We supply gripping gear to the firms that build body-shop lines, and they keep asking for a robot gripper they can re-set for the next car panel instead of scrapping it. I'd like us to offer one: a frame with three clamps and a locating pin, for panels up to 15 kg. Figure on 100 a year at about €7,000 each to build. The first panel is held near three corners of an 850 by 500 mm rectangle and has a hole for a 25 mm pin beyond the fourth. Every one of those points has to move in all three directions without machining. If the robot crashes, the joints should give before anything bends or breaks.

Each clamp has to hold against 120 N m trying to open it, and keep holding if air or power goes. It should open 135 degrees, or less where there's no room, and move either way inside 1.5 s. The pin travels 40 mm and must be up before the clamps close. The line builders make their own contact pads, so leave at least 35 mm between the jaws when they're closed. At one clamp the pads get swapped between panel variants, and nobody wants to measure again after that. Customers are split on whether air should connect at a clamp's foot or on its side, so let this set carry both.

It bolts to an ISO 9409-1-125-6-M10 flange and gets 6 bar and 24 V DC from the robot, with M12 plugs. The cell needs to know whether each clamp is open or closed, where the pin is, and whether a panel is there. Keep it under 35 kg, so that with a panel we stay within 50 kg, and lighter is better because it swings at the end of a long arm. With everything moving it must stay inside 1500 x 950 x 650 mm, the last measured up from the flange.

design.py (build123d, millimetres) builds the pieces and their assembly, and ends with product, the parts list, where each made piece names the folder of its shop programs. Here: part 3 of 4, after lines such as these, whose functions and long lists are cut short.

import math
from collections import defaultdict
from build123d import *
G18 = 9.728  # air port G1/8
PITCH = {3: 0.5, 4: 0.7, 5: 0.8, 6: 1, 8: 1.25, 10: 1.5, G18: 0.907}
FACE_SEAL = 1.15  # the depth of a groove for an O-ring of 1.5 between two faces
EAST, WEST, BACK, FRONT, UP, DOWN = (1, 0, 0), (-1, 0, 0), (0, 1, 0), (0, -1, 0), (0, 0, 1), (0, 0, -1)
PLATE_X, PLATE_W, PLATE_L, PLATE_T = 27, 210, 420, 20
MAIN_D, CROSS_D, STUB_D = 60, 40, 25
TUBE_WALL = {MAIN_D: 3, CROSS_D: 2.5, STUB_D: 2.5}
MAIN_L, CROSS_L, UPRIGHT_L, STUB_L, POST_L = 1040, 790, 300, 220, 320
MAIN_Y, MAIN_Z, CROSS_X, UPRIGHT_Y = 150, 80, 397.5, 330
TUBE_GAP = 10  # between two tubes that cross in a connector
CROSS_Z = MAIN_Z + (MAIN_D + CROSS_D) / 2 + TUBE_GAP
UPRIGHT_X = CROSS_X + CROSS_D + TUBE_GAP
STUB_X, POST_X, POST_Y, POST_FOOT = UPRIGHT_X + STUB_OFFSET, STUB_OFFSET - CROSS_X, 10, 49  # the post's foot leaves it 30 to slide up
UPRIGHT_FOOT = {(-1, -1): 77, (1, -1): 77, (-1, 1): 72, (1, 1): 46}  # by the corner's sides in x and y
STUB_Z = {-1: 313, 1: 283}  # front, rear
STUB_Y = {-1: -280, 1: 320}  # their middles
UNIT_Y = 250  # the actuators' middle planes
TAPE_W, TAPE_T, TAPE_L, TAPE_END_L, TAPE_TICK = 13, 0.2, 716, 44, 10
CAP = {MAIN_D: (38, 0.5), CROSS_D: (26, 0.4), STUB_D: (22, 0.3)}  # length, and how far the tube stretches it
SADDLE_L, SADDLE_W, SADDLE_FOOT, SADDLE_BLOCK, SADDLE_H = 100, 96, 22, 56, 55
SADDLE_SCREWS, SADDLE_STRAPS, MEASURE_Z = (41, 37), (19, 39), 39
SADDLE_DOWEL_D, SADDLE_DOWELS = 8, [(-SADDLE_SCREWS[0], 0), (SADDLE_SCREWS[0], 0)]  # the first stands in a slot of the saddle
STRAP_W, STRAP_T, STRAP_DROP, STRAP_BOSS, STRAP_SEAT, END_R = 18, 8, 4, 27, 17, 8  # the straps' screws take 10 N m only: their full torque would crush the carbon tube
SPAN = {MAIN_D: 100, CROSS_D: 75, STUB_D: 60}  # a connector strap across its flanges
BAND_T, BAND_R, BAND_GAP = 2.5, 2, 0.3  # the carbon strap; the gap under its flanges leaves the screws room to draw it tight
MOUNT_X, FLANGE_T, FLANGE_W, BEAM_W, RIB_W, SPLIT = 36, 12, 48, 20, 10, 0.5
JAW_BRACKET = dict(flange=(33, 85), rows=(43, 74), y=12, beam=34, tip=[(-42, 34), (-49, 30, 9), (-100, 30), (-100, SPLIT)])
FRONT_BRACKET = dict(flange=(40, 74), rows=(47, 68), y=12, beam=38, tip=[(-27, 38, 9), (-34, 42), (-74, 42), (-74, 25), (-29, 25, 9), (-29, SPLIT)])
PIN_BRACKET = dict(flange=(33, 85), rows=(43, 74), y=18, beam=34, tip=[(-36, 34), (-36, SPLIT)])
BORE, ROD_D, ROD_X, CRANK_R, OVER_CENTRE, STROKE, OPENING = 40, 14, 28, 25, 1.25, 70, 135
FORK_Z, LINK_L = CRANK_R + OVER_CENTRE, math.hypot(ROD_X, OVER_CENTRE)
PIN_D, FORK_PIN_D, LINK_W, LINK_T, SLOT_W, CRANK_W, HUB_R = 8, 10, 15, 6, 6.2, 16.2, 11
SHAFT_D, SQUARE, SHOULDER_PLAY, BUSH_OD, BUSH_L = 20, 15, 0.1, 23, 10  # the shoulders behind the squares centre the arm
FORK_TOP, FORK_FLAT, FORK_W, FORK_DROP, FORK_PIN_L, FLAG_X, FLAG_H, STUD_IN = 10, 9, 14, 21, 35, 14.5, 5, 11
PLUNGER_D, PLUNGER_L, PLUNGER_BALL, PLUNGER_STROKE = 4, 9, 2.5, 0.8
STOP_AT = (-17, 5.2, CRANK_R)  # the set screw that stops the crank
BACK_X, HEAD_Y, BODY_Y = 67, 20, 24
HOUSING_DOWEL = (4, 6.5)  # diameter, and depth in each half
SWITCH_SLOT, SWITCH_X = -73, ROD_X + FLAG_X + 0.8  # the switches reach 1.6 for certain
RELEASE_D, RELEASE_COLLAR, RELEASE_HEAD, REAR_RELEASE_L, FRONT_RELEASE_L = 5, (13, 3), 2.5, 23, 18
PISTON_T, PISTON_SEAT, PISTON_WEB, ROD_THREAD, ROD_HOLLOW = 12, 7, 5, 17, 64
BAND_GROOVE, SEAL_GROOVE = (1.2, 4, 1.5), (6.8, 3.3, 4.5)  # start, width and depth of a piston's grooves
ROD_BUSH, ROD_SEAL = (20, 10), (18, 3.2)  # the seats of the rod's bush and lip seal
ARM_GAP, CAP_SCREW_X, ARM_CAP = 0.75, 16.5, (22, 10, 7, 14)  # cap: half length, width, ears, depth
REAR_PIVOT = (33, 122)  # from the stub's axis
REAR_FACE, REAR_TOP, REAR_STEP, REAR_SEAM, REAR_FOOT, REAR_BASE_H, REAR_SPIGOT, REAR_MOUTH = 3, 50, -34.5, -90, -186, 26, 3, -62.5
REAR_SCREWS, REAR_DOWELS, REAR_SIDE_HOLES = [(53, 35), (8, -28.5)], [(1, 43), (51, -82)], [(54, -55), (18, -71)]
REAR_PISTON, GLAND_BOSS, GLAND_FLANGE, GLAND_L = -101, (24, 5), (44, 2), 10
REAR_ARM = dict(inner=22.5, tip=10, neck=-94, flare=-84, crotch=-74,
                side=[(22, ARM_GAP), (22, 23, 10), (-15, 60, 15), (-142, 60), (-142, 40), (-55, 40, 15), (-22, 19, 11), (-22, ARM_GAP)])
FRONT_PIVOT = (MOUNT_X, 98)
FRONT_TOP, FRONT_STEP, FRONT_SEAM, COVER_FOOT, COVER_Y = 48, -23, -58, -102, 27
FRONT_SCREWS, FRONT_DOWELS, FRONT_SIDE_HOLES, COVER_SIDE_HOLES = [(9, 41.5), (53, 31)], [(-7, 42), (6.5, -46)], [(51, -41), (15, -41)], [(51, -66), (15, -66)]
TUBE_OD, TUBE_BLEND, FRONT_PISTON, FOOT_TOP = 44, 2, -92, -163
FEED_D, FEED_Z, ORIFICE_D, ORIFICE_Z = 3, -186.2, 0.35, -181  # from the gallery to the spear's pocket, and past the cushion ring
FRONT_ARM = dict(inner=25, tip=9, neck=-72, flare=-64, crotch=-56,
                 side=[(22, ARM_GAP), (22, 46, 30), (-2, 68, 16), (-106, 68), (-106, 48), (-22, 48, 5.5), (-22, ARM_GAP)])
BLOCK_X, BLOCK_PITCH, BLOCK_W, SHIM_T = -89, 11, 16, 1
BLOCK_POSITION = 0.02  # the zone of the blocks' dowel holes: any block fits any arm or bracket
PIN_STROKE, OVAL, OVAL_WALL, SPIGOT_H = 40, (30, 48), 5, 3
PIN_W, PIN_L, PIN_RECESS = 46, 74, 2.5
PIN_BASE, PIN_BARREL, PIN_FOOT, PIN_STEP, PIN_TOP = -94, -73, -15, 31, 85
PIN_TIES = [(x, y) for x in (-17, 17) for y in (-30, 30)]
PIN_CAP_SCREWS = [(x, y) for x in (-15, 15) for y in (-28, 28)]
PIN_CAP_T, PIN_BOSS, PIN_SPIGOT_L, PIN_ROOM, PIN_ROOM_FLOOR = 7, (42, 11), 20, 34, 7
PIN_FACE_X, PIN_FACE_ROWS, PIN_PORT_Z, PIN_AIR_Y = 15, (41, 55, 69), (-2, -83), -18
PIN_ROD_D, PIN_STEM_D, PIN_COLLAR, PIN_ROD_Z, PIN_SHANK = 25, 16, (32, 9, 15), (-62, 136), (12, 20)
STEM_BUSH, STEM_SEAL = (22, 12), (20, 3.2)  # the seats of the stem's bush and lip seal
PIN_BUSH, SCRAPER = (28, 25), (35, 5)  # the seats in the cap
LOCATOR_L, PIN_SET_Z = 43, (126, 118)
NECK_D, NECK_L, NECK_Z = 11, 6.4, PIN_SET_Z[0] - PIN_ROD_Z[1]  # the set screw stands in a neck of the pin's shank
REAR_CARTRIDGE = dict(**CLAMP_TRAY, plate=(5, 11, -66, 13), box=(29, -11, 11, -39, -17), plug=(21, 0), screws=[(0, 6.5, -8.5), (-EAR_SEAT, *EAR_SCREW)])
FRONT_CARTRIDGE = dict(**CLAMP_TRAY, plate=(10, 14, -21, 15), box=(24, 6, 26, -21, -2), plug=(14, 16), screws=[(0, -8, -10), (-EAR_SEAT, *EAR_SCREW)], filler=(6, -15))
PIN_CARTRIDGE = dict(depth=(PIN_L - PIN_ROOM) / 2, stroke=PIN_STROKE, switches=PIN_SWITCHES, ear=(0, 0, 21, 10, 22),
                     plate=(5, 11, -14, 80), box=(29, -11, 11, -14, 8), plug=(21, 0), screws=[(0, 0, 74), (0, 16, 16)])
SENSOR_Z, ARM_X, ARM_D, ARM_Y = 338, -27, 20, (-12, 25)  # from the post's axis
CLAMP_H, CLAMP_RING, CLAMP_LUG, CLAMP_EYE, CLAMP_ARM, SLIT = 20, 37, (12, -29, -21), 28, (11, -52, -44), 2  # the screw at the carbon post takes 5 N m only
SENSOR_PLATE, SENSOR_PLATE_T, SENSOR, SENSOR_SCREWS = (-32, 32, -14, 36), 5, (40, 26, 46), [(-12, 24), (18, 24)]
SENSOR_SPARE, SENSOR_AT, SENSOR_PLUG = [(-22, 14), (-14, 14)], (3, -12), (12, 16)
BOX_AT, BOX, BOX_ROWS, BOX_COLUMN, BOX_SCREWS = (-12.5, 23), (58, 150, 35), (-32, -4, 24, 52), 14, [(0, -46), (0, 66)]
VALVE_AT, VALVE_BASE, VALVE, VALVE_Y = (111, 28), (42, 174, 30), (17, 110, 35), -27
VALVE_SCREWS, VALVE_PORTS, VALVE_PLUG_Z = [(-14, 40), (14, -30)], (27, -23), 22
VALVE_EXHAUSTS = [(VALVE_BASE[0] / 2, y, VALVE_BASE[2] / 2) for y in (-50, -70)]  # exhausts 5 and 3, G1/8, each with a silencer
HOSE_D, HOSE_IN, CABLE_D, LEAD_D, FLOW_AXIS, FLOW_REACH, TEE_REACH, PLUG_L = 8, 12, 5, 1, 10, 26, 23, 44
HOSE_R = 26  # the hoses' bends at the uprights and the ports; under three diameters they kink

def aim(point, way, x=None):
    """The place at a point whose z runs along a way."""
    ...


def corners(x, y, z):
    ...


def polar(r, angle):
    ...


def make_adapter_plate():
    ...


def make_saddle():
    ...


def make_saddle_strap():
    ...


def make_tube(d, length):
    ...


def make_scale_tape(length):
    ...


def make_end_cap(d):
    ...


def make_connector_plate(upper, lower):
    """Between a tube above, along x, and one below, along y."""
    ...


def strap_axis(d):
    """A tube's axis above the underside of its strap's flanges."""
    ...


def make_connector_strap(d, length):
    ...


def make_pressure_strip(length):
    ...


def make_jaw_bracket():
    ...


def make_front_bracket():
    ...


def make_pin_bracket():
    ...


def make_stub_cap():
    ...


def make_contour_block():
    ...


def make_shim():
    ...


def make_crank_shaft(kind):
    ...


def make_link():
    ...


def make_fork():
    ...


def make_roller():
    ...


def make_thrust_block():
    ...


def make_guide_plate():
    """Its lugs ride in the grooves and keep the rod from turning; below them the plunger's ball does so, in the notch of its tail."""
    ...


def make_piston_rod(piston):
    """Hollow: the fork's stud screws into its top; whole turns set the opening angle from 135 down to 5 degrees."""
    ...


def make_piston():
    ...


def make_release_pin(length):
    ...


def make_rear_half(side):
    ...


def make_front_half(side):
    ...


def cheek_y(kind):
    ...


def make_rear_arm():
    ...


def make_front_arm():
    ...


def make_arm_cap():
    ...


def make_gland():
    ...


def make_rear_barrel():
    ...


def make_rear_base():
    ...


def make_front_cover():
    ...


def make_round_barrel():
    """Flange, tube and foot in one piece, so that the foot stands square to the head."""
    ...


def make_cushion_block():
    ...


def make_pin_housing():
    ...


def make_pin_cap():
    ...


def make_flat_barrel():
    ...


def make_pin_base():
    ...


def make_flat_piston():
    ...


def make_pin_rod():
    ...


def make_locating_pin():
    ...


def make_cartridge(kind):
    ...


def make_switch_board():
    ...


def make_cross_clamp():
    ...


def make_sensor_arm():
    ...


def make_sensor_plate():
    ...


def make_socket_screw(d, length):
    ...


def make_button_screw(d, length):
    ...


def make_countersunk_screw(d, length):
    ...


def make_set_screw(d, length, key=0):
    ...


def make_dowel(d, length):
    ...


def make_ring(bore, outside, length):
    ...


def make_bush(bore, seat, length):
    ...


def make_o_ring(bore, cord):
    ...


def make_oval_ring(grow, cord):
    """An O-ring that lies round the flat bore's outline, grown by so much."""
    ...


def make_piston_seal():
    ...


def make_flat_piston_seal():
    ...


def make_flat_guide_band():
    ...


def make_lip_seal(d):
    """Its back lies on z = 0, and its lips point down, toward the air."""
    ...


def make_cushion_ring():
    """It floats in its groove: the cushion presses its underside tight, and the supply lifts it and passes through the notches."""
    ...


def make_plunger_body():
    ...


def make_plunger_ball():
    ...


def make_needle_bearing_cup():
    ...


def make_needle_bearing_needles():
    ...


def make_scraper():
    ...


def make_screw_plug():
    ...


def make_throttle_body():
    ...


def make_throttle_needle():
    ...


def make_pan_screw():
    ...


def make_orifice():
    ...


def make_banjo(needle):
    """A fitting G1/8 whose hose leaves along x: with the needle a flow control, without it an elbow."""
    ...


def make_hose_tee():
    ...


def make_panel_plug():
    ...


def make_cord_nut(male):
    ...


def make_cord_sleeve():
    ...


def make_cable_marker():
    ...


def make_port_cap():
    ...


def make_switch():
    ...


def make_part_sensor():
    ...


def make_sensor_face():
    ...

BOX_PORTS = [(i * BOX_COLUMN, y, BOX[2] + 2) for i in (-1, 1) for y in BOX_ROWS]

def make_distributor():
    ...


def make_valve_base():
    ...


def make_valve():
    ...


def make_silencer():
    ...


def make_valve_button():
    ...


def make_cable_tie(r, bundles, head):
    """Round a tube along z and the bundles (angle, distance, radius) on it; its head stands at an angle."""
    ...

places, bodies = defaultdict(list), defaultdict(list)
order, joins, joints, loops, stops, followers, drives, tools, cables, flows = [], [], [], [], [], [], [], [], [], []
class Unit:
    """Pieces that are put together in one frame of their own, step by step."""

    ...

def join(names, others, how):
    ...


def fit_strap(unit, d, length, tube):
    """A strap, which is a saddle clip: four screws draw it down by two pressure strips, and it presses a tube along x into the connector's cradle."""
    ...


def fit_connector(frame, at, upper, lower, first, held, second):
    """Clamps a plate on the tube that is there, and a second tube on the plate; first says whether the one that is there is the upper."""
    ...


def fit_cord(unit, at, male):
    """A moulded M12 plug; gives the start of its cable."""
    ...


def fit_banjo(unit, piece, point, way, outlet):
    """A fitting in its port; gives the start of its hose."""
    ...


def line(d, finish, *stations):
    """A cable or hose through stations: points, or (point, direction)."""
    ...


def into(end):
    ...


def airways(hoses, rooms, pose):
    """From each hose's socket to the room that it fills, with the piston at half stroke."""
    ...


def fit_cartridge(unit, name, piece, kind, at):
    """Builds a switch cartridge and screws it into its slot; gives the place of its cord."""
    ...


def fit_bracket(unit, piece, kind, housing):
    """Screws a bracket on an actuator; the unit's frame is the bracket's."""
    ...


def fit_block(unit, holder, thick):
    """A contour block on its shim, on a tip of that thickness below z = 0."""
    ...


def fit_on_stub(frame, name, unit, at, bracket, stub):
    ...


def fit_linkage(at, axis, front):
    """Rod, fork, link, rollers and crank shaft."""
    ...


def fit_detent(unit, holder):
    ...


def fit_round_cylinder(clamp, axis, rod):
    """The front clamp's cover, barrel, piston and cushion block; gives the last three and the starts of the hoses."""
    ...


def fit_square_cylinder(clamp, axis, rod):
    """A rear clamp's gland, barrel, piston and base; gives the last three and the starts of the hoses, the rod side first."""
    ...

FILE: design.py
def fit_clamp(frame, axis, at, stub, front):
    """A toggle clamp on its bracket; gives the place of its cord and the starts of its two hoses."""
    pivot, kind, word = (FRONT_PIVOT, FRONT_ARM, "Front") if front else (REAR_PIVOT, REAR_ARM, "Rear")
    clamp = Unit(at * Pos(pivot[0], 0, pivot[1]))
    linkage, rod, fork = fit_linkage(clamp.at, axis, front)
    near = clamp.put(word + " half A", Location(), UP)
    join(clamp.put("Shaft bush", aim((0, -HEAD_Y + 0.5, 0), BACK), BACK), near, "press")
    join(clamp.put("Housing dowel", [aim((x, -6, z), BACK) for x, z in (FRONT_DOWELS if front else REAR_DOWELS)], BACK, 10), near, "press")
    join(clamp.put("Thrust block", Location(), BACK, 25), near, "glue")  # retaining compound beds it; the pockets of both halves carry its load
    clamp.take(axis + " linkage", linkage, BACK, 70)
    release = clamp.within(Location(), axis + " release").put("Front release pin" if front else "Release pin", Pos(ROD_X, 0, FORK_Z + FORK_TOP), BACK, 10)
    lid = Unit(clamp.at)
    far = lid.put(word + " half B", Location(), UP)
    join(lid.put("Shaft bush", aim((0, HEAD_Y - 0.5, 0), FRONT), FRONT), far, "press")
    clamp.take(axis + " half", lid, BACK, 40)
    side = -1 if front else 1
    clamp.screws("Housing screw", [(x, side * (HEAD_Y - 5.5), z) for x, z in (FRONT_SCREWS if front else REAR_SCREWS)], (0, side, 0))
    join(clamp.screws("Stop screw", [(-PIN_D - 8.1, *STOP_AT[1:])], WEST, 12), far, "glue")  # medium thread lock, which lets it be set again
    column = clamp.within(Pos(ROD_X, 0, 0))
    if not front:
        fit_detent(clamp, near)
    barrel, piston, base, hoses = (fit_round_cylinder if front else fit_square_cylinder)(clamp, axis, rod)
    middle = (FRONT_PISTON if front else REAR_PISTON) - (STROKE + PISTON_T) / 2
    airways(hoses, [column.point(BORE / 3, 0, middle + side * STROKE / 3) for side in (1, -1)], {axis + " piston": STROKE / 2})
    cord = fit_cartridge(clamp, axis, word + " cartridge", FRONT_CARTRIDGE if front else REAR_CARTRIDGE, Pos(BACK_X, 0, SWITCH_SLOT))
    mount = Unit(at, clamp.steps)
    bracket = fit_bracket(mount, "Front bracket" if front else "Jaw bracket", FRONT_BRACKET if front else JAW_BRACKET, [near, far])
    lever = clamp.within(Location(), axis + " arm")
    arm = lever.put(word + " arm", Location(), UP, 60)
    lever.put("Arm cap", [Pos(0, side * cheek_y(kind), 0) for side in (-1, 1)], DOWN, 11)
    for side in (-1, 1):
        screws = lever.lay("Arm screw", [aim((x, side * cheek_y(kind), -ARM_GAP - ARM_CAP[2]), DOWN) for x in (-CAP_SCREW_X, CAP_SCREW_X)])
        lever.steps.append({"put": screws, "path": [lever.way((0, 0, -17)), lever.way((0, side * 30, 0))]})
    (tip_x, tip_top), (_, tip_low) = kind["side"][3:5]
    if front:
        (_, high), (_, low) = FRONT_BRACKET["tip"][2:4]
        fit_block(mount.within(Pos(pivot[0] + BLOCK_X, 0, high) * Rot(0, 0, 180)), bracket, high - low)
        fit_block(lever.within(Pos(BLOCK_X, 0, tip_low) * Rot(0, 180, 0)), arm, tip_top - tip_low)
    fit_on_stub(frame, axis + " clamp", clamp, at, bracket, stub)
    fall = FORK_Z + FORK_TOP - RELEASE_HEAD + (FRONT_RELEASE_L - FRONT_TOP if front else REAR_RELEASE_L - REAR_TOP)
    joints.append({"name": axis + " release", "type": "slide", "on": "frame", "moves": axis + " release", "at": column.point(0, 0, REAR_TOP), "axis": list(UP), "range": [-fall, 0]})
    followers.append({"joint": axis + " release", "between": [release, fork], "toward": -1})
    # Closed, the fork stops on the release pin's collar, and that on the housing.
    stops.extend([{"joint": axis + " piston", "at": STROKE, "between": [piston, base]}, {"joint": axis + " release", "at": -fall, "between": [release, near]},
                  {"joint": axis + " release", "at": 0, "between": [release, near]}])
    # Rated and peak are 6 bar on the piston's ring and on its full face. The brake is the link past dead centre, which holds a closed arm only
    drives.append({"joint": axis + " piston", "by": [barrel, piston], "rated": 660, "peak": 750, "speed": STROKE, "brake": True})
    tools.append({"on": arm, "at": clamp.point(tip_x + 15, 0, tip_low), "payload_kg": 5})  # a third of the panel, which the arm holds when closed and never swings
    return cord, hoses


def fit_pin_cylinder(frame, axis, at, stub):
    unit = Unit(at * Pos(MOUNT_X + PIN_W / 2, 0, 0))
    moving, seat, low = unit.within(Location(), axis + " rod"), PIN_ROOM_FLOOR - STEM_BUSH[1], PIN_BARREL + SPIGOT_H
    housing = unit.put("Pin housing", Location(), UP)
    unit.put("Stem seal", Pos(0, 0, seat), "opened")
    join(unit.put("Stem bush", Pos(0, 0, seat), UP, 100), housing, "press")
    rod = moving.put("Pin rod", Location(), UP, 150)
    lid = Unit(unit.at * Pos(0, 0, PIN_TOP))
    cap = lid.put("Pin cap", Location(), UP)
    mouth = PIN_CAP_T + PIN_BOSS[1] - SCRAPER[1]
    join([lid.put("Pin bush", Pos(0, 0, mouth - PIN_BUSH[1]), UP, 35), lid.put("Scraper", Pos(0, 0, mouth), UP, 10)], cap, "press")
    unit.take(axis + " cap", lid, UP, 75)
    unit.screws("Pin cap screw", [(x, y, PIN_TOP + PIN_CAP_T - 4.2) for x, y in PIN_CAP_SCREWS], UP, 20)
    head = Unit(unit.at * Pos(0, 0, low), body=moving.body)
    piston = head.put("Flat piston", Location(), UP)
    head.put("Flat piston seal", Pos(0, 0, SEAL_GROOVE[0] + SEAL_GROOVE[1] / 2), "opened")
    head.put("Flat guide band", Pos(0, 0, BAND_GROOVE[0] + 0.05), "opened")
    head.put("Stem end seal", Pos(0, 0, PISTON_T - 4.575), "opened")
    unit.take(axis + " piston", head, DOWN, 10)
    join(moving.screws("Flat piston screw", [(0, 0, low)], DOWN, 25), rod, "glue")  # thread lock
    unit.put("Flat barrel seal", Pos(0, 0, PIN_FOOT + FACE_SEAL / 2), "opened")
    barrel = unit.put("Flat barrel", Pos(0, 0, PIN_BARREL), DOWN, 65)
    end = Unit(unit.at)
    base = end.put("Pin base", Location(), UP)
    end.put("Flat barrel seal", Pos(0, 0, PIN_BARREL - FACE_SEAL / 2), "opened")
    unit.take(axis + " base", end, DOWN, 12)
    unit.screws("Pin tie screw", [(x, y, PIN_BASE + 5.5) for x, y in PIN_TIES], DOWN, 95)
    pin = moving.put("Locating pin", Pos(0, 0, PIN_ROD_Z[1]), UP, 25)
    join(moving.screws("Pin set screw", [(0, -NECK_D / 2 - 6, PIN_SET_Z[0])], FRONT, 10), rod, "glue")  # medium thread lock, which lets a worn pin be changed
    hoses = [fit_banjo(unit, "Flow control", (0, -PIN_L / 2, z), FRONT, way) for z, way in zip(PIN_PORT_Z, ((-1, 0, -0.8), WEST))]
    middle = low + (PIN_STROKE + PISTON_T) / 2
    airways(hoses, [unit.point(0, OVAL[1] / 3, middle + side * PIN_STROKE / 3) for side in (1, -1)], {axis + " pin": PIN_STROKE / 2})
    cord = fit_cartridge(unit, axis, "Pin cartridge", PIN_CARTRIDGE, Pos(0, PIN_L / 2, 0) * Rot(0, 0, 90))
    bracket = fit_bracket(Unit(at, unit.steps), "Pin bracket", PIN_BRACKET, [housing, housing])
    fit_on_stub(frame, axis + " cylinder", unit, at, bracket, stub)
    joints.append({"name": axis + " pin", "type": "slide", "on": "frame", "moves": moving.body, "at": unit.point(0, 0, PIN_TOP), "axis": list(UP), "range": [0, PIN_STROKE]})
    stops.extend([{"joint": axis + " pin", "at": 0, "between": [piston, base]}, {"joint": axis + " pin", "at": PIN_STROKE, "between": [piston, housing]}])
    drives.append({"joint": axis + " pin", "by": [barrel, piston], "rated": 620, "peak": 745, "speed": 100})
    tools.append({"on": pin, "at": unit.point(0, 0, PIN_ROD_Z[1] + LOCATOR_L / 2), "payload_kg": 5})  # the pin lifts nothing: this is its share of the panel, from the side
    return cord, hoses


def fit_part_sensor(frame, post):
    unit = frame.within(Pos(POST_X, POST_Y, SENSOR_Z))
    clamp = unit.put("Cross clamp", Location(), UP, 50)
    unit.screws("Cross clamp screw", [(CLAMP_LUG[0], CLAMP_LUG[2], 0)], EAST)
    head = Unit(unit.at * Pos(ARM_X, ARM_Y[1], 0))
    back = SENSOR_PLATE_T
    head.put("Sensor plate", aim((0, back, 0), FRONT, EAST), UP)
    arm = head.put("Sensor arm", aim((0, ARM_Y[0] - ARM_Y[1], 0), BACK), FRONT, 10)
    head.screws("Sensor arm screw", [(0, back - 0.1, 0)], BACK, 20)
    body = head.within(Pos(SENSOR_AT[0], back, SENSOR_AT[1]))
    body.step(body.lay("Part sensor", Location()) + body.lay("Sensor face", Pos(-2, SENSOR[1] / 2, SENSOR[2])), BACK, 10)
    head.screws("Sensor screw", [(x, back + SENSOR[1] - 5.5, z) for x, z in SENSOR_SCREWS], BACK)
    unit.take("sensor", head, BACK, 30)
    unit.screws("Sensor clamp screw", [(CLAMP_ARM[2], 0, -CLAMP_H / 2)], DOWN, 22)
    join(clamp, [post, arm], "clamp")
    return body.at * aim((*SENSOR_PLUG, 0), DOWN)


def fit_base(frame):
    """Plate, saddles, distributor and valve; gives the places of the cords and the starts of the valve's hoses."""
    plate = frame.put("Adapter plate", Pos(PLATE_X, 0, 0), UP)
    for side in (-1, 1):
        seat = frame.within(Pos(PLATE_X, side * MAIN_Y, PLATE_T))
        join(seat.put("Saddle dowel", [Pos(x, y, -12) for x, y in SADDLE_DOWELS], UP, 15), plate, "press")
        seat.put("Saddle", Rot(0, 0, 90 + 90 * side), UP, 15)
        seat.screws("Saddle screw", corners(*SADDLE_SCREWS, SADDLE_FOOT), UP, 45)
    box = frame.within(Pos(*BOX_AT, PLATE_T))
    box.put("Distributor", Location(), UP, 10)
    box.screws("Distributor screw", [(x, y, BOX[2] - 5) for x, y in BOX_SCREWS], UP, 45)
    box.screws("Port cap", BOX_PORTS[3:5], UP, 10)
    base = frame.within(Pos(*VALVE_AT, PLATE_T))
    valve = base.within(Pos(0, VALVE_Y, VALVE_BASE[2]))
    base.step(base.lay("Valve base", Location()) + valve.lay("Valve", Location()) + valve.lay("Valve button", [Pos(x, -10, VALVE[2] - 2) for x in (-3.5, 3.5)]), UP, 10)
    base.screws("Valve screw", [(x, y, VALVE_BASE[2] - 5) for x, y in VALVE_SCREWS], UP, 40)
    hoses = [fit_banjo(base, "Elbow", (-VALVE_BASE[0] / 2, y, VALVE_BASE[2] / 2), WEST, (0, -0.87, 0.5)) for y in VALVE_PORTS]
    fit_banjo(base, "Elbow", (0, -VALVE_BASE[1] / 2, VALVE_BASE[2] / 2), FRONT, WEST)  # air from the robot
    base.screws("Silencer", VALVE_EXHAUSTS, EAST, 12)
    valve_cord = fit_cord(valve, aim((0, VALVE[1] / 2, VALVE_PLUG_Z), BACK), male=False)
    return [box.at * Pos(*p) for p in BOX_PORTS[:3] + BOX_PORTS[5:]], valve_cord, hoses


def fit_caps(frame, d, at, length):
    """Both caps of a tube that lies along a place's z."""
    for end in (at, at * Rot(180, 0, 0)):
        cap = frame.within(end).put(f"End cap {d}", Pos(0, 0, length / 2), UP, CAP[d][0])
        join(cap, tube_at[tuple(at.position)], "press")


tube_at = {}


def lay_tube(frame, piece, at):
    tube_at[tuple(at.position)], = frame.lay(piece, at)
    return tube_at[tuple(at.position)]


def fit_frame(frame):
    """Tubes and connectors from the saddles outward; gives the tubes by their sides, and what the caps need."""
    tubes, capped = {}, []
    for y in (-1, 1):
        at = aim((0, y * MAIN_Y, MAIN_Z), EAST)
        tubes["main", y] = tube = lay_tube(frame, "Main tube", at)
        capped.append((MAIN_D, at, MAIN_L))
        frame.step([tube], UP, 40)
        axis = frame.within(Pos(0, y * MAIN_Y, MAIN_Z))
        end = CROSS_X + SPAN[CROSS_D] / 2 + 2 + TAPE_END_L / 2
        join([axis.put("Scale tape", Location(), UP, 5), *axis.put("Scale tape end", [Pos(x, 0, 0) for x in (-end, end)], UP, 5)], tube, "glue")
        straps = axis.put("Saddle strap", [Pos(PLATE_X + i * SADDLE_STRAPS[0], 0, 0) for i in (-1, 1)], UP, 40)
        axis.screws("Strap screw", [(PLATE_X + u, v, w) for u, v, w in corners(*SADDLE_STRAPS, STRAP_SEAT)], UP, 55)
        join([*straps, f"Saddle-{(y + 3) // 2}"], tube, "clamp")
    for x in (-1, 1):
        at = aim((x * CROSS_X, 0, CROSS_Z), BACK)
        tubes["cross", x] = cross = lay_tube(frame, "Cross tube", at)
        capped.append((CROSS_D, at, CROSS_L))
        seats = [frame.within(aim((x * CROSS_X, y * MAIN_Y, MAIN_Z + (MAIN_D + TUBE_GAP) / 2), DOWN, EAST)) for y in (-1, 1)]
        for seat, y in zip(seats, (-1, 1)):
            seat.put(f"Connector plate {MAIN_D}x{CROSS_D}", Location(), DOWN, 25)
            fit_strap(seat, MAIN_D, SPAN[CROSS_D], tubes["main", y])
        frame.step([cross], UP, 30)
        for seat in seats:
            fit_strap(seat.within(Rot(0, 180, 90)), CROSS_D, SPAN[MAIN_D], cross)
        for y in (-1, 1):
            at = Pos(x * UPRIGHT_X, y * UPRIGHT_Y, UPRIGHT_FOOT[x, y] + UPRIGHT_L / 2)
            tubes["upright", x, y] = upright = lay_tube(frame, "Upright", at)
            capped.append((CROSS_D, at, UPRIGHT_L))
            fit_connector(frame, aim((x * (CROSS_X + UPRIGHT_X) / 2, y * UPRIGHT_Y, CROSS_Z), (-x, 0, 0), BACK), CROSS_D, CROSS_D, True, cross, upright)
            at = aim((x * STUB_X, STUB_Y[y], STUB_Z[y]), BACK)
            tubes["stub", x, y] = stub = lay_tube(frame, "Stub", at)
            capped.append((STUB_D, at, STUB_L))
            fit_connector(frame, aim((x * (UPRIGHT_X + (CROSS_D + TUBE_GAP) / 2), y * UPRIGHT_Y, STUB_Z[y]), (-x, 0, 0), UP), CROSS_D, STUB_D, True, upright, stub)
    at = Pos(POST_X, POST_Y, POST_FOOT + POST_L / 2)
    tubes["post"] = lay_tube(frame, "Sensor post", at)
    capped.append((STUB_D, at, POST_L))
    fit_connector(frame, aim(((CROSS_D + TUBE_GAP) / 2 - CROSS_X, POST_Y, CROSS_Z), WEST, BACK), CROSS_D, STUB_D, True, tubes["cross", -1], tubes["post"])
    return tubes, capped


# A tie: its tube's radius, the bundles under it (angle, distance, radius), and where its head stands
FRONT_TIE = (MAIN_D / 2 + TAPE_T, [(0, 30, 10.2)], 200)
REAR_TIE = (MAIN_D / 2 + TAPE_T, [(0, 21, 15.5)], 250)
CROSS_TIE = (CROSS_D / 2, [(24, 23, 11.5), (70, 12, 17), (122, 12, 17)], 215)
UPRIGHT_TIE = (CROSS_D / 2, [(0, 17, 14)], 180)
LOOP_TIE = (CROSS_D / 2, [(0, 17, 12)], 70)
ORANGE, GREY = "#e2701e plastic", "#9aa0a4 plastic"
REAR_BUNDLE, FRONT_BUNDLE, UPRIGHT_BUNDLE = 130, -6, 35  # angles round their tubes
LANES = {-1: (58, 71, 84, 97), 1: (135, 122, 109, 96)}  # the cables on the left and the right cross tube


def on_main(y, x, angle, r, way):
    u, v = polar(r, angle)
    return (x, y * MAIN_Y + u, MAIN_Z + v), (way, 0, 0)


def on_cross(x, y, angle, r, way):
    u, v = polar(r, angle)  # from the outer side upward
    return (x * (CROSS_X + u), y, CROSS_Z + v), (0, way, 0)


def on_upright(x, y, z, angle, r, way):
    u, v = polar(r, UPRIGHT_BUNDLE + angle)  # from the outer side toward the frame's middle
    return (x * (UPRIGHT_X + u), y * (UPRIGHT_Y - v), z), (0, 0, way)


def hairpin(start, end):
    """Spare cable that turns back from one station to its neighbour, in a bow three diameters in radius."""
    a, b, way, r = Vector(start[0]), Vector(end[0]), Vector(start[1]), 3 * CABLE_D
    across, middle = (b - a).normalized(), (a + b) / 2 + way * 2.4 * r + Vector(UP) * 3
    return [start, (tuple(middle - across * r), tuple(way)), (tuple(middle + way * r), tuple(across)), (tuple(middle + across * r), tuple(-way)), end]


def hose_bend(start, toward, angle):
    """A station, and two more on an arc of the hose that curves from it toward a side."""
    point, way = Vector(start[0]), Vector(start[1]).normalized()
    side = way.cross(Vector(toward)).cross(way).normalized()
    return [(point + (way * sin + side * (1 - cos)) * HOSE_R, way * cos + side * sin) for cos, sin in (polar(1, turn) for turn in (0, angle / 2, angle))]


def backward(stations):
    return [into(station) for station in reversed(stations)]


def hose(*stations):
    """Pushed home in the sockets at both ends."""
    (start, out), (end, home) = stations[0], stations[-1]
    line(HOSE_D, GREY, (Vector(start) - Vector(out) * HOSE_IN, out), *stations, (Vector(end) + Vector(home) * HOSE_IN, home))


def fit_tee(frame, point, run, branch):
    """A tee in the hoses; gives its three ends: forward, backward and the branch."""
    tee = frame.within(aim(point, Vector(run).cross(Vector(branch)), run))
    frame.put("Hose tee", tee.at, UP, 40)
    return [(tee.point(*(Vector(way) * TEE_REACH)), tee.way(way)) for way in (EAST, WEST, BACK)]


def fit_hoses(frame, units, valve):
    """From the valve through two levels of tees to the eight ports."""
    for k, middle in ((1, ((84, -88, 70), (0.99, -0.14, 0), (0.13, 0.92, -0.36))), (0, ((68, -60, 88), (0.96, -0.28, 0), (0.25, 0.86, -0.44)))):
        right, left, branch = fit_tee(frame, *middle)
        hose(valve[k], into(branch))
        along = lambda x, way: on_main(-1, x, FRONT_BUNDLE + 7.5 - 15 * k, 34.4, way)
        for x, start in ((1, right), (-1, left)):
            rear, front, down = fit_tee(frame, (x * (CROSS_X + 44 - 15 * k), -62 + 4 * k, CROSS_Z - 2 + 13 * k), BACK, DOWN)
            first = [along(158, 1)] if x > 0 else [((-15, -68 - 20 * k, 82 - 12 * k), (-1, -0.5 + 0.15 * k, -0.1)), along(-85, -1)]
            hose(start, *first, along(x * 342, x), ((x * (400 - 8 * k), -92 + 14 * k, 76 - 4 * k), (x, 0.5, 0)), into(down))
            run = lambda y, way: on_cross(x, y, 14 + 20 * k, 27.6, way)
            up = lambda y, z: on_upright(x, y, z, -20 + 20 * k, 24.3, 1)
            foot = lambda y: [((x * (463 - 9 * k), y * 280, 150 + 8 * k), (x * 0.7, y, 0.2)), *backward(hose_bend(into(up(y, 190)), (x * (0.6 - 0.5 * k), -y, 0), 40))]
            port = units[x, 1][1 - k]
            if port[1] == list(UP):
                *rise, crest = hose_bend(port, BACK, 90)
                tail, turn = rise + hose_bend(crest, (-x, 0, 0), 80), 80
            else:
                tail, turn = hose_bend(port, (-x, 0, 0), 85), 100
            hose(rear, run(12, 1), run(222, 1), *foot(1), *hose_bend(up(1, 222), (x, -0.25, 0), turn), *backward(tail))
            top = hose_bend(up(-1, 235), (x, 1.6, 0), 55) if k else hose_bend(up(-1, 200), (x, 1.2, 0), 60)
            hose(front, run(-150, -1), run(-222, -1), *foot(-1), *top, into(units[x, -1][1 - k]))


def marked(frame, point, way):
    """A station of a cable that carries a clear marker sleeve."""
    frame.put("Cable marker", aim(point, way), "threaded")
    return point, way


def fit_cables(frame, cords, plugs):
    cable = lambda *stations: line(CABLE_D, ORANGE, *stations)
    main = lambda x, k, way: on_main(1, x, REAR_BUNDLE - 13.5 + 9 * k, 33, way)
    for x in (-1, 1):
        down = lambda y, z: on_upright(x, y, z, 22, 22.8, -1)
        lane = lambda y, k, way: on_cross(x, y, LANES[x][k], 25.6, way)
        drop = lambda k: [((x * (346 - 5 * k), 168 - 4 * k, 152), (-x * 0.1, -0.9, -1)), main(x * (310 - 4 * k), k, -x)]
        bow = lambda k: ((x * (372 - 2 * k), 214 - 6 * k, 184), (-x, 0, 0.1))
        home = lambda k, plug: [main(x * 112, k, -x), ((plug[0][0] + x * 24, plug[0][1] * 0.7 + 30, 156 - 5 * k), (-x, -0.7, 0)), marked(frame, Vector(plug[0]) + (0, 0, 10), DOWN), into(plug)]
        start = [marked(frame, (-602, -268, 251), (0.6, -0.25, -0.76)), ((-574, -285, 238), (1, -0.3, 0)), ((-496, -280, 256), (1, -0.1, 0.1))] if x < 0 else [((520, -205, 232), (-1, -0.8, 0.2)), ((476, -272, 256), (-0.6, -1, 0.2))]
        cable(cords[x, -1], *start, down(-1, 235), down(-1, 194), ((x * 436, -282, 178), (-x, 0.5, -0.1)), lane(-228, 0, 1), lane(-70, 0, 1),
              *hairpin(lane(140, 0, 1), lane(140, 2, -1)), *hairpin(lane(-62, 2, -1), lane(-62, 1, 1)), lane(160, 1, 1), bow(1), *drop(1), *home(1, plugs[0 if x < 0 else 3]))
        (u, v, w), _ = cords[x, 1]
        sleeve = [marked(frame, (u, v + 3.5, w - 10), (0, 0.6, -0.8))] if x < 0 else []
        cable(cords[x, 1], *sleeve, ((u - x * 2, v + 20, w - 17), BACK), ((x * 584, 307, 223), (-x, 0, 0)), ((x * 492, 270, 260), (-x, -0.1, 0)), down(1, 224), down(1, 188),
              ((x * 436, 282, 178), (-x, -0.5, -0.1)), lane(228, 3, -1), lane(214, 3, -1), ((x * 372, 186, 174), (-x, -0.7, -0.2)), *drop(0), *home(0, plugs[1 if x < 0 else 4]))
        if x < 0:
            cable(cords["sensor"], ((-367, 94, 227), DOWN), ((-367, 56, 172), DOWN),  # a bow, so that the post can slide up
                  ((-352, 84, 140), (0.7, 1, -0.4)), main(-298, 2, 1), *home(2, plugs[2]))
        else:
            back = [(p, tuple(-Vector(way))) for p, way in reversed(drop(3))]
            cable(cords["valve"], marked(frame, (135, 116, 108), (1, 0.1, 0.1)), main(179, 3, 1), *back, ((336, 200, 176), (0.3, 1, 0.4)), ((356, 216, 186), (1, 0, 0.1)),
                  ((368, 190, 186), (-0.6, -1, -0.5)), *drop(2), *home(2, plugs[5]))


def fit_lines(frame, tubes, cords, plugs, units, valve):
    fit_hoses(frame, units, valve)
    fit_cables(frame, cords, plugs)
    tie = lambda piece, spots, held: join(frame.put(piece, spots, "tied"), held, "tie")
    across = lambda angle: (0, *polar(1, angle))
    tie("Front tie", [aim((x, -MAIN_Y, MAIN_Z), EAST, across(FRONT_BUNDLE)) for x in (-339, -90, 160, 340)], tubes["main", -1])
    tie("Rear tie", [aim((x, MAIN_Y, MAIN_Z), EAST, across(REAR_BUNDLE)) for x in (-294, -238, -114, 114, 182, 290)], tubes["main", 1])
    for x in (-1, 1):
        ring = lambda y: aim((x * CROSS_X, y, CROSS_Z), (0, -x, 0), (x, 0, 0))
        tie("Cross tie", [ring(y) for y in (-222, *((56, 90) if x < 0 else (12, 36, 90)), 218)], tubes["cross", x])
        u, v = polar(1, LANES[x][x < 0])
        tie("Loop tie", aim((x * CROSS_X, -30 if x < 0 else -92, CROSS_Z), (0, -x, 0), (x * u, 0, v)), tubes["cross", x])
        for y, heights in ((-1, (198, 232)), (1, (190, 206, 222))):
            u, v = polar(1, UPRIGHT_BUNDLE)
            tie("Upright tie", [aim((x * UPRIGHT_X, y * UPRIGHT_Y, z), UP, (x * u, -y * v, 0)) for z in heights], tubes["upright", x, y])


def fit_gripper():
    frame = Unit()
    box_cords, valve_cord, valve_hoses = fit_base(frame)
    tubes, capped = fit_frame(frame)
    seat = lambda x, y: Pos(x * STUB_X, y * UNIT_Y, STUB_Z[y]) * Rot(0, 0, 90 - 90 * x)
    units = {(-1, -1): fit_clamp(frame, "A1", seat(-1, -1), tubes["stub", -1, -1], True),
             (-1, 1): fit_clamp(frame, "A2", seat(-1, 1), tubes["stub", -1, 1], False),
             (1, 1): fit_clamp(frame, "A3", seat(1, 1), tubes["stub", 1, 1], False),
             (1, -1): fit_pin_cylinder(frame, "A4", seat(1, -1), tubes["stub", 1, -1])}
    sensor = fit_part_sensor(frame, tubes["post"])
    for d, at, length in capped:
        fit_caps(frame, d, at, length)
    cords = {corner: fit_cord(frame, at, male=False) for corner, (at, _) in units.items()}
    cords["sensor"], cords["valve"] = fit_cord(frame, sensor, male=False), valve_cord
    plugs = [fit_cord(frame, at, male=True) for at in box_cords]
    fit_lines(frame, tubes, cords, plugs, {corner: hoses for corner, (_, hoses) in units.items()}, valve_hoses)
    order.extend(frame.steps)


def copies(piece, shape):
    return [at * shape for at in places[piece]]


if __name__ == "__main__":
    fit_gripper()
    assembly = Compound(children=[
        *copies("Adapter plate", make_adapter_plate()),  # Adapter plate
        *copies("Saddle", make_saddle()),  # Saddle
        *copies("Saddle strap", make_saddle_strap()),  # Saddle strap
        *copies("Main tube", make_tube(MAIN_D, MAIN_L)),  # Main tube
        *copies("Cross tube", make_tube(CROSS_D, CROSS_L)),  # Cross tube
        *copies("Upright", make_tube(CROSS_D, UPRIGHT_L)),  # Upright
        *copies("Stub", make_tube(STUB_D, STUB_L)),  # Stub
        *copies("Sensor post", make_tube(STUB_D, POST_L)),  # Sensor post
        *copies("Scale tape", make_scale_tape(TAPE_L)),  # Scale tape
        *copies("Scale tape end", make_scale_tape(TAPE_END_L)),  # Scale tape end
        *copies("Connector plate 60x40", make_connector_plate(MAIN_D, CROSS_D)),  # Connector plate 60x40
        *copies("Connector plate 40x40", make_connector_plate(CROSS_D, CROSS_D)),  # Connector plate 40x40
        *copies("Connector plate 40x25", make_connector_plate(CROSS_D, STUB_D)),  # Connector plate 40x25
        *copies("Strap 60x75", make_connector_strap(MAIN_D, SPAN[CROSS_D])),  # Strap 60x75
        *copies("Strap 40x100", make_connector_strap(CROSS_D, SPAN[MAIN_D])),  # Strap 40x100
        *copies("Strap 40x75", make_connector_strap(CROSS_D, SPAN[CROSS_D])),  # Strap 40x75
        *copies("Strap 40x60", make_connector_strap(CROSS_D, SPAN[STUB_D])),  # Strap 40x60
        *copies("Strap 25x75", make_connector_strap(STUB_D, SPAN[CROSS_D])),  # Strap 25x75
        *copies("Pressure strip 60", make_pressure_strip(SPAN[STUB_D])),  # Pressure strip 60
        *copies("Pressure strip 75", make_pressure_strip(SPAN[CROSS_D])),  # Pressure strip 75
        *copies("Pressure strip 100", make_pressure_strip(SPAN[MAIN_D])),  # Pressure strip 100
        *copies("End cap 60", make_end_cap(MAIN_D)),  # End cap 60
        *copies("End cap 40", make_end_cap(CROSS_D)),  # End cap 40
        *copies("End cap 25", make_end_cap(STUB_D)),  # End cap 25
        *copies("Jaw bracket", make_jaw_bracket()),  # Jaw bracket
        *copies("Front bracket", make_front_bracket()),  # Front bracket
        *copies("Pin bracket", make_pin_bracket()),  # Pin bracket
        *copies("Stub cap", make_stub_cap()),  # Stub cap
        *copies("Contour block", make_contour_block()),  # Contour block
        *copies("Shim", make_shim()),  # Shim
        *copies("Rear half A", make_rear_half(-1)),  # Rear half A
        *copies("Rear half B", make_rear_half(1)),  # Rear half B
        *copies("Front half A", make_front_half(-1)),  # Front half A
        *copies("Front half B", make_front_half(1)),  # Front half B
        *copies("Rear arm", make_rear_arm()),  # Rear arm
        *copies("Front arm", make_front_arm()),  # Front arm
        *copies("Arm cap", make_arm_cap()),  # Arm cap
        *copies("Crank shaft", make_crank_shaft(REAR_ARM)),  # Crank shaft
        *copies("Front crank shaft", make_crank_shaft(FRONT_ARM)),  # Front crank shaft
        *copies("Link", make_link()),  # Link
        *copies("Fork", make_fork()),  # Fork
        *copies("Roller", make_roller()),  # Roller
        *copies("Thrust block", make_thrust_block()),  # Thrust block
        *copies("Guide plate", make_guide_plate()),  # Guide plate
        *copies("Rear rod", make_piston_rod(REAR_PISTON)),  # Rear rod
        *copies("Front rod", make_piston_rod(FRONT_PISTON)),  # Front rod
        *copies("Piston", make_piston()),  # Piston
        *copies("Release pin", make_release_pin(REAR_RELEASE_L)),  # Release pin
        *copies("Front release pin", make_release_pin(FRONT_RELEASE_L)),  # Front release pin
        *copies("Gland", make_gland()),  # Gland
        *copies("Rear barrel", make_rear_barrel()),  # Rear barrel
        *copies("Rear base", make_rear_base()),  # Rear base
        *copies("Front cover", make_front_cover()),  # Front cover
        *copies("Round barrel", make_round_barrel()),  # Round barrel
        *copies("Cushion block", make_cushion_block()),  # Cushion block
        *copies("Pin housing", make_pin_housing()),  # Pin housing
        *copies("Pin cap", make_pin_cap()),  # Pin cap
        *copies("Flat barrel", make_flat_barrel()),  # Flat barrel
        *copies("Pin base", make_pin_base()),  # Pin base
        *copies("Flat piston", make_flat_piston()),  # Flat piston
        *copies("Pin rod", make_pin_rod()),  # Pin rod
        *copies("Locating pin", make_locating_pin()),  # Locating pin
        *copies("Rear cartridge", make_cartridge(REAR_CARTRIDGE)),  # Rear cartridge
        *copies("Front cartridge", make_cartridge(FRONT_CARTRIDGE)),  # Front cartridge
        *copies("Pin cartridge", make_cartridge(PIN_CARTRIDGE)),  # Pin cartridge
        *copies("Switch board", make_switch_board()),  # Switch board
        *copies("Cross clamp", make_cross_clamp()),  # Cross clamp
        *copies("Sensor arm", make_sensor_arm()),  # Sensor arm
        *copies("Sensor plate", make_sensor_plate()),  # Sensor plate
        *copies("Saddle screw", make_socket_screw(10, 40)),  # Saddle screw
        *copies("Strap screw", make_socket_screw(8, 40)),  # Strap screw
        *copies("Connector screw", make_button_screw(6, 20)),  # Connector screw
        *copies("Bracket screw", make_socket_screw(6, 20)),  # Bracket screw
        *copies("Stub cap screw", make_socket_screw(5, 25)),  # Stub cap screw
        *copies("Block screw", make_socket_screw(6, 30)),  # Block screw
        *copies("Housing screw", make_socket_screw(5, 25)),  # Housing screw
        *copies("Arm screw", make_socket_screw(5, 16)),  # Arm screw
        *copies("Tie screw", make_socket_screw(5, 120)),  # Tie screw
        *copies("Cover screw", make_socket_screw(4, 50)),  # Cover screw
        *copies("Foot screw", make_socket_screw(5, 35)),  # Foot screw
        *copies("Cartridge screw", make_socket_screw(4, 12)),  # Cartridge screw
        *copies("Pin cap screw", make_socket_screw(4, 10)),  # Pin cap screw
        *copies("Pin tie screw", make_socket_screw(5, 90)),  # Pin tie screw
        *copies("Flat piston screw", make_socket_screw(8, 20)),  # Flat piston screw
        *copies("Cross clamp screw", make_socket_screw(6, 20)),  # Cross clamp screw
        *copies("Sensor clamp screw", make_socket_screw(5, 20)),  # Sensor clamp screw
        *copies("Sensor screw", make_socket_screw(4, 25)),  # Sensor screw
        *copies("Distributor screw", make_socket_screw(4, 40)),  # Distributor screw
        *copies("Valve screw", make_socket_screw(4, 35)),  # Valve screw
        *copies("Piston screw", make_button_screw(10, 20)),  # Piston screw
        *copies("Sensor arm screw", make_countersunk_screw(6, 16)),  # Sensor arm screw
        *copies("Filler screw", make_pan_screw()),  # Filler screw
        *copies("Stop screw", make_set_screw(6, 8, 3)),  # Stop screw
        *copies("Pin set screw", make_set_screw(6, 6, 3)),  # Pin set screw
        *copies("Passage plug", make_set_screw(4, 5, 2)),  # Passage plug
        *copies("Fork stud", make_set_screw(8, 80)),  # Fork stud
        *copies("Saddle dowel", make_dowel(SADDLE_DOWEL_D, 24)),  # Saddle dowel
        *copies("Bracket dowel", make_dowel(6, 24)),  # Bracket dowel
        *copies("Housing dowel", make_dowel(HOUSING_DOWEL[0], 12)),  # Housing dowel
        *copies("Cover dowel", make_dowel(4, 12)),  # Cover dowel
        *copies("Block dowel", make_dowel(5, 20)),  # Block dowel
        *copies("Fork pin", make_dowel(FORK_PIN_D, FORK_PIN_L)),  # Fork pin
        *copies("Crank pin", make_dowel(PIN_D, 16)),  # Crank pin

        *copies("Needle cup", make_needle_bearing_cup()),  # Needle cup
        *copies("Needles", make_needle_bearing_needles()),  # Needles
        *copies("Ball plunger", make_plunger_body()),  # Ball plunger
        *copies("Plunger ball", make_plunger_ball()),  # Plunger ball
        *copies("Shaft bush", make_bush(SHAFT_D, BUSH_OD, BUSH_L)),  # Shaft bush
        *copies("Rod bush", make_bush(ROD_D, *ROD_BUSH)),  # Rod bush
        *copies("Stem bush", make_bush(PIN_STEM_D, *STEM_BUSH)),  # Stem bush
        *copies("Pin bush", make_bush(PIN_ROD_D, *PIN_BUSH)),  # Pin bush
        *copies("Scraper", make_scraper()),  # Scraper
        *copies("Guide band", make_ring(BORE - 2 * BAND_GROOVE[2], BORE - 0.04, BAND_GROOVE[1] - 0.1)),  # Guide band
        *copies("Flat guide band", make_flat_guide_band()),  # Flat guide band
        *copies("Bonded seal", make_ring(10.2, 16, 1.5)),  # Bonded seal
        *copies("Piston seal", make_piston_seal()),  # Piston seal
        *copies("Rod seal", make_lip_seal(ROD_D)),  # Rod seal
        *copies("Rod seal in piston", make_o_ring(14, 1.5)),  # Rod seal in piston
        *copies("Cushion seal", make_cushion_ring()),  # Cushion seal
        *copies("Gland seal", make_o_ring(36.5, 2)),  # Gland seal
        *copies("Base seal", make_o_ring(41.5, 1.5)),  # Base seal
        *copies("Passage seal", make_o_ring(5.5, 1.5)),  # Passage seal
        *copies("Barrel seal", make_o_ring(41.5, 1.5)),  # Barrel seal
        *copies("Block seal", make_o_ring(44, 1.5)),  # Block seal
        *copies("Stem seal", make_lip_seal(PIN_STEM_D)),  # Stem seal
        *copies("Stem end seal", make_o_ring(8.5, 1.5)),  # Stem end seal
        *copies("Flat piston seal", make_flat_piston_seal()),  # Flat piston seal
        *copies("Flat barrel seal", make_oval_ring(1.7, 1.5)),  # Flat barrel seal
        *copies("Base plug", make_screw_plug()),  # Base plug
        *copies("Cushion throttle", make_throttle_body()),  # Cushion throttle
        *copies("Cushion needle", make_throttle_needle()),  # Cushion needle
        *copies("Cushion orifice", make_orifice()),  # Cushion orifice
        *copies("Flow control", make_banjo(True)),  # Flow control
        *copies("Elbow", make_banjo(False)),  # Elbow
        *copies("Hose tee", make_hose_tee()),  # Hose tee
        *copies("Inductive switch", make_switch()),  # Inductive switch
        *copies("Panel plug", make_panel_plug()),  # Panel plug
        *copies("Cord socket nut", make_cord_nut(False)),  # Cord socket nut
        *copies("Cord socket", make_cord_sleeve()),  # Cord socket
        *copies("Cord plug nut", make_cord_nut(True)),  # Cord plug nut
        *copies("Cord plug", make_cord_sleeve()),  # Cord plug
        *copies("Port cap", make_port_cap()),  # Port cap
        *copies("Distributor", make_distributor()),  # Distributor
        *copies("Valve base", make_valve_base()),  # Valve base
        *copies("Valve", make_valve()),  # Valve
        *copies("Valve button", make_valve_button()),  # Valve button
        *copies("Silencer", make_silencer()),  # Silencer
        *copies("Part sensor", make_part_sensor()),  # Part sensor
        *copies("Sensor face", make_sensor_face()),  # Sensor face
        *copies("Front tie", make_cable_tie(*FRONT_TIE)),  # Front tie
        *copies("Rear tie", make_cable_tie(*REAR_TIE)),  # Rear tie
        *copies("Cross tie", make_cable_tie(*CROSS_TIE)),  # Cross tie
        *copies("Upright tie", make_cable_tie(*UPRIGHT_TIE)),  # Upright tie
        *copies("Loop tie", make_cable_tie(*LOOP_TIE)),  # Loop tie
        *copies("Cable marker", make_cable_marker()),  # Cable marker
    ])

    ALU, HARD_ALU, PROFILE, TOUGH, CASE = "aluminium 6061-T6", "aluminium 7075-T6", "aluminium 6063-T6", "alloy steel 42CrMo4", "case-hardening steel 16MnCr5"
    BLACK_ALU, BLACK_STEEL, YELLOW, SLEEVE = "#1e1f21 metal", "blackened steel", "#dccb3c plastic", "#8497b5 plastic"

    def made(folder, material, finish, **more):
        return {"folder": folder, "material": material, "finish": finish, **more}

    def unit(name, finish, material, grams, *threads):
        return {"bought": name, "finish": finish, "material": material, "grams": grams, **({"threads": list(threads)} if threads else {})}

    def thread(male, d, start, end):
        return {"male": male, "d": d, "pitch": PITCH.get(d, 1), "from": list(start), "to": list(end)}

    def carbon_tube(d, length):
        wall = TUBE_WALL[d]
        return unit(f"carbon-fibre tube {d} x {wall}, {length} long", "#1b1c1d plastic", "carbon-fibre epoxy", round(math.pi * (d - wall) * wall * length * 1.55e-3))

    def carbon_strap(d, length):
        flat = math.pi * (d + BAND_T) / 2 + 2 * strap_axis(d) + SPAN[d] - d - 2 * BAND_T  # the straps come moulded and drilled from the tubes' supplier
        return unit(f"carbon-fibre saddle clip for a tube of {d}, {length} long, twill, {BAND_T} thick", "#2b2c2f plastic", "carbon-fibre epoxy", round(flat * BAND_T * length * 1.55e-3))

    def block_dowels(x, z, inward):
        """Two reamed holes about x, held close to each other and square to the face at z that block and shim seat on."""
        bores = [[x + side * BLOCK_PITCH, 0, z + 5 * inward] for side in (-1, 1)]
        return {"general": "ISO 2768-mK", "datums": [[x + BLOCK_PITCH / 2, BLOCK_W / 3, z], *bores],
                "features": [{"at": bore, "size": "H7", "position": BLOCK_POSITION} for bore in bores]}

    def stroke(pistons, pin, seconds):
        return {"move": {**{f"A{k} piston": pistons for k in (1, 2, 3)}, "A4 pin": pin}, "seconds": seconds, "steady": True}

    let_go = [stroke(STROKE / 3, 0, 0.5), stroke(STROKE, 0, 1)]
    take_hold = [stroke(2 * STROKE / 3, PIN_STROKE, 0.5), stroke(0, PIN_STROKE, 1)]

    product = {
        "name": "Carbon round-tube gripper with three toggle clamps and a locating pin",
        "yearly": 100,
        "pieces": {
            "Adapter plate": made("adapter_plate", ALU, "aluminium"),
            "Saddle": made("saddle", ALU, "aluminium"),
            "Saddle strap": made("saddle_strap", ALU, "aluminium"),
            "Main tube": carbon_tube(MAIN_D, MAIN_L),
            "Cross tube": carbon_tube(CROSS_D, CROSS_L),
            "Upright": carbon_tube(CROSS_D, UPRIGHT_L),
            "Stub": carbon_tube(STUB_D, STUB_L),
            "Sensor post": carbon_tube(STUB_D, POST_L),
            "Scale tape": unit("self-adhesive scale tape 13 mm", "#c4c8ca plastic", "PET", 2.4),
            "Scale tape end": unit("self-adhesive scale tape 13 mm, short length", "#c4c8ca plastic", "PET", 0.15),
            "Connector plate 60x40": made("connector_plate_60x40", HARD_ALU, BLACK_ALU),
            "Connector plate 40x40": made("connector_plate_40x40", HARD_ALU, BLACK_ALU),
            "Connector plate 40x25": made("connector_plate_40x25", HARD_ALU, BLACK_ALU),
            "Strap 60x75": carbon_strap(MAIN_D, SPAN[CROSS_D]),
            "Strap 40x100": carbon_strap(CROSS_D, SPAN[MAIN_D]),
            "Strap 40x75": carbon_strap(CROSS_D, SPAN[CROSS_D]),
            "Strap 40x60": carbon_strap(CROSS_D, SPAN[STUB_D]),
            "Strap 25x75": carbon_strap(STUB_D, SPAN[CROSS_D]),
            "Pressure strip 60": made("pressure_strip_60", PROFILE, BLACK_ALU),
            "Pressure strip 75": made("pressure_strip_75", PROFILE, BLACK_ALU),
            "Pressure strip 100": made("pressure_strip_100", PROFILE, BLACK_ALU),
            "End cap 60": made("end_cap_60", "LDPE", YELLOW, flexible=True),
            "End cap 40": made("end_cap_40", "LDPE", YELLOW, flexible=True),
            "End cap 25": made("end_cap_25", "LDPE", YELLOW, flexible=True),
            "Jaw bracket": made("jaw_bracket", ALU, "aluminium"),
            "Front bracket": made("front_bracket", ALU, "aluminium"),
            "Pin bracket": made("pin_bracket", ALU, "aluminium"),
            "Stub cap": made("stub_cap", ALU, "aluminium"),
            "Contour block": made("contour_block", "steel C45", BLACK_STEEL),
            "Shim": made("shim", "stainless steel 304", "stainless steel"),
            "Rear half A": made("rear_half_a", HARD_ALU, "aluminium"),
            "Rear half B": made("rear_half_b", HARD_ALU, "aluminium"),
            "Front half A": made("front_half_a", HARD_ALU, "aluminium"),
            "Front half B": made("front_half_b", HARD_ALU, "aluminium"),
            "Rear arm": made("rear_arm", HARD_ALU, "aluminium"),
            "Front arm": made("front_arm", "steel C45", "#46302d paint"),
            "Arm cap": made("arm_cap", TOUGH, BLACK_STEEL),
            "Crank shaft": made("crank_shaft", TOUGH, "steel"),
            "Front crank shaft": made("front_crank_shaft", TOUGH, BLACK_STEEL),
            "Link": made("link", CASE, "steel"),
            "Fork": made("fork", TOUGH, "steel"),
            "Roller": made("roller", "bearing steel 100Cr6", "steel"),
            "Thrust block": made("thrust_block", "bearing steel 100Cr6", "steel"),
            "Guide plate": made("guide_plate", "steel C45", "steel"),
            "Rear rod": made("rear_rod", TOUGH, "chrome"),
            "Front rod": made("front_rod", TOUGH, "chrome"),
            "Piston": made("piston", ALU, "aluminium"),
            "Release pin": made("release_pin", "steel C45", BLACK_STEEL),
            "Front release pin": made("front_release_pin", "steel C45", BLACK_STEEL),
            "Gland": made("gland", ALU, "aluminium"),
            "Rear barrel": made("rear_barrel", PROFILE, "aluminium"),
            "Rear base": made("rear_base", ALU, "aluminium"),
            "Front cover": made("front_cover", ALU, "aluminium"),
            "Round barrel": made("round_barrel", ALU, "aluminium"),
            "Cushion block": made("cushion_block", ALU, "aluminium"),
            "Pin housing": made("pin_housing", ALU, "aluminium"),
            "Pin cap": made("pin_cap", ALU, "aluminium"),
            "Flat barrel": made("flat_barrel", PROFILE, "aluminium"),
            "Pin base": made("pin_base", ALU, "aluminium"),
            "Flat piston": made("flat_piston", ALU, "aluminium"),
            "Pin rod": made("pin_rod", TOUGH, "chrome"),
            "Locating pin": made("locating_pin", CASE, BLACK_STEEL),
            "Rear cartridge": made("rear_cartridge", "PA12", "#26282a plastic"),
            "Front cartridge": made("front_cartridge", "PA12", "#4a4e52 plastic"),
            "Pin cartridge": made("pin_cartridge", "PA12", "#26282a plastic"),
            "Switch board": made("switch_board", "FR4", "green plastic"),
            "Cross clamp": made("cross_clamp", ALU, "aluminium"),
            "Sensor arm": made("sensor_arm", ALU, "aluminium"),
            "Sensor plate": made("sensor_plate", ALU, "aluminium"),
            "Saddle screw": {"bought": "ISO4762 M10x40", "finish": BLACK_STEEL},
            "Strap screw": {"bought": "ISO4762 M8x40", "finish": BLACK_STEEL},
            "Connector screw": {"bought": "ISO7380 M6x20", "finish": BLACK_STEEL},
            "Bracket screw": {"bought": "ISO4762 M6x20", "finish": BLACK_STEEL},
            "Stub cap screw": {"bought": "ISO4762 M5x25", "finish": BLACK_STEEL},
            "Block screw": {"bought": "ISO4762 M6x30", "finish": "zinc steel"},
            "Housing screw": {"bought": "ISO4762 M5x25", "finish": BLACK_STEEL},
            "Arm screw": {"bought": "ISO4762 M5x16", "finish": BLACK_STEEL},
            "Tie screw": {"bought": "ISO4762 M5x120", "finish": BLACK_STEEL},
            "Cover screw": {"bought": "ISO4762 M4x50", "finish": BLACK_STEEL},
            "Foot screw": {"bought": "ISO4762 M5x35", "finish": BLACK_STEEL},
            "Cartridge screw": {"bought": "ISO4762 M4x12", "finish": BLACK_STEEL},
            "Pin cap screw": {"bought": "ISO4762 M4x10", "finish": BLACK_STEEL},
            "Pin tie screw": {"bought": "ISO4762 M5x90", "finish": BLACK_STEEL},
            "Flat piston screw": {"bought": "ISO4762 M8x20", "finish": BLACK_STEEL},
            "Cross clamp screw": {"bought": "ISO4762 M6x20", "finish": BLACK_STEEL},
            "Sensor clamp screw": {"bought": "ISO4762 M5x20", "finish": BLACK_STEEL},
            "Sensor screw": {"bought": "ISO4762 M4x25", "finish": BLACK_STEEL},
            "Distributor screw": {"bought": "ISO4762 M4x40", "finish": BLACK_STEEL},
            "Valve screw": {"bought": "ISO4762 M4x35", "finish": BLACK_STEEL},
            "Piston screw": {"bought": "ISO7380 M10x20"},
            "Sensor arm screw": {"bought": "ISO10642 M6x16"},
            "Filler screw": {"bought": "TAPPING 2.2x6.5", "finish": "zinc steel"},
            "Stop screw": {"bought": "ISO4026 M6x8"},
            "Pin set screw": {"bought": "ISO4026 M6x6"},
            "Passage plug": {"bought": "ISO4026 M4x5"},
            "Fork stud": {"bought": "ROD M8x80"},
            "Saddle dowel": {"bought": "ISO2338 8x24"},
            "Bracket dowel": {"bought": "ISO2338 6x24"},
            "Housing dowel": {"bought": "ISO2338 4x12"},
            "Cover dowel": {"bought": "ISO2338 4x12"},
            "Block dowel": {"bought": "ISO2338 5x20"},
            "Fork pin": unit("hardened dowel pin 10 h6 x 35, steel, ISO 8734", "steel", "hardened steel, 60 HRC", 21.3),
            "Crank pin": unit("hardened dowel pin 8 m6 x 16, steel, ISO 8734", "steel", "hardened steel, 60 HRC", 6.3),
            "Needle cup": unit("full complement drawn cup needle bearing HN1010, 10 x 14 x 10", "bright steel", "case-hardened sheet steel", 2.2),
            "Needles": unit("full complement drawn cup needle bearing HN1010, 10 x 14 x 10", "bright steel", "bearing steel 100Cr6", 2.6),
            "Ball plunger": unit("ball plunger M4 x 9, slot, steel, heavy spring, 12 to 22 N", BLACK_STEEL, "mild steel", 0.67, thread(True, PLUNGER_D, (0, 0, -PLUNGER_L), (0, 0, 0))),
            "Plunger ball": unit("ball plunger M4 x 9, slot, steel, heavy spring, 12 to 22 N", "steel", "hardened steel", 0.06),
            "Shaft bush": unit("wrapped composite bush 20 x 23 x 10", "steel", "steel strip with sintered bronze and PTFE lining", 7.6),
            "Rod bush": unit("sintered bronze bush 14 x 20 x 10", "bronze", "sintered bronze", 10.5),
            "Stem bush": unit("sintered bronze bush 16 x 22 x 12", "bronze", "sintered bronze", 14),
            "Pin bush": unit("wrapped bronze bush 25 x 28 x 25 with graphite pockets", "bronze", "bronze", 26),
            "Scraper": unit("metal scraper ring 25 x 35 x 5", "steel", "brass and steel", 10),
            "Guide band": {**unit("piston guide tape 4 x 1.5, PTFE, cut for a bore of 40", "#5a4636 plastic", "PTFE", 1.5), "flexible": True},
            "Flat guide band": {**unit("piston guide tape 4 x 1.5, PTFE, cut for a flat bore of 30 x 48", "#5a4636 plastic", "PTFE", 1.6), "flexible": True},
            "Bonded seal": unit("bonded seal M10, 10.7 x 16 x 1.5, nitrile, 400 bar", "zinc steel", "steel and nitrile rubber", 1),
            "Piston seal": unit("pneumatic piston seal 40 x 31 x 3, double lip, NBR, 12 bar", "black rubber", "rubber NBR", 1.4),
            "Rod seal": unit("pneumatic rod lip seal 14 x 18 x 2.8, NBR, 16 bar", "black rubber", "rubber NBR", 0.3),
            "Rod seal in piston": {"bought": "ORING 14x1.5"},
            "Cushion seal": unit("pneumatic cushion ring 22 x 30 x 7 with non-return action, NBR, 16 bar", "black rubber", "rubber NBR", 1.8),
            "Gland seal": {"bought": "ORING 36.5x2"},
            "Base seal": {"bought": "ORING 41.5x1.5"},
            "Passage seal": {"bought": "ORING 5.5x1.5"},
            "Barrel seal": {"bought": "ORING 41.5x1.5"},
            "Block seal": {"bought": "ORING 44x1.5"},
            "Stem seal": unit("pneumatic rod lip seal 16 x 20 x 2.8, NBR, 16 bar", "black rubber", "rubber NBR", 0.3),
            "Stem end seal": {"bought": "ORING 8.5x1.5"},
            "Flat piston seal": unit("pneumatic piston seal for a flat bore of 30 x 48, double lip, NBR, 12 bar", "black rubber", "rubber NBR", 1.5),
            "Flat barrel seal": unit("O-ring 43 x 1.5, NBR", "black rubber", "rubber NBR", 0.3),
            "Base plug": unit("screw plug G1/8 with captive nitrile seal, hexagon socket 5", "zinc steel", "steel", 6, thread(True, G18, (0, 0, 0), (0, 0, -6))),
            "Cushion throttle": unit("screw-in throttle M5 with sealed, self-locking captive needle", "brass", "brass", 2.4, thread(True, 5, (0, 0, 0), (0, 0, -8)), thread(False, 3, (0, 0, 0.3), (0, 0, -8))),
            "Cushion needle": unit("screw-in throttle M5 with sealed, self-locking captive needle", "brass", "brass", 1.1, thread(True, 3, (0, 0, 0.3), (0, 0, -8))),
            "Cushion orifice": unit(f"screw-in orifice M4, 4 long, bore {ORIFICE_D}", "brass", "brass", 0.3, thread(True, 4, (0, 0, 0), (0, 0, -4))),
            "Flow control": unit("banjo flow control valve G1/8, 8 mm tube, 10 bar", "nickel", "brass", 32, thread(True, G18, (0, 0, 0), (0, 0, -5.5))),
            "Elbow": unit("banjo push-in elbow G1/8, 8 mm tube, 10 bar", "nickel", "brass", 27, thread(True, G18, (0, 0, 0), (0, 0, -5.5))),
            "Hose tee": unit("push-in tee, 8 mm tube, 10 bar", "nickel", "brass", 26),
            "Inductive switch": unit("inductive proximity switch 10 x 10 x 12, range 2 mm, PNP, 10-30 V DC", "#d8b020 plastic", "PBT", 3),
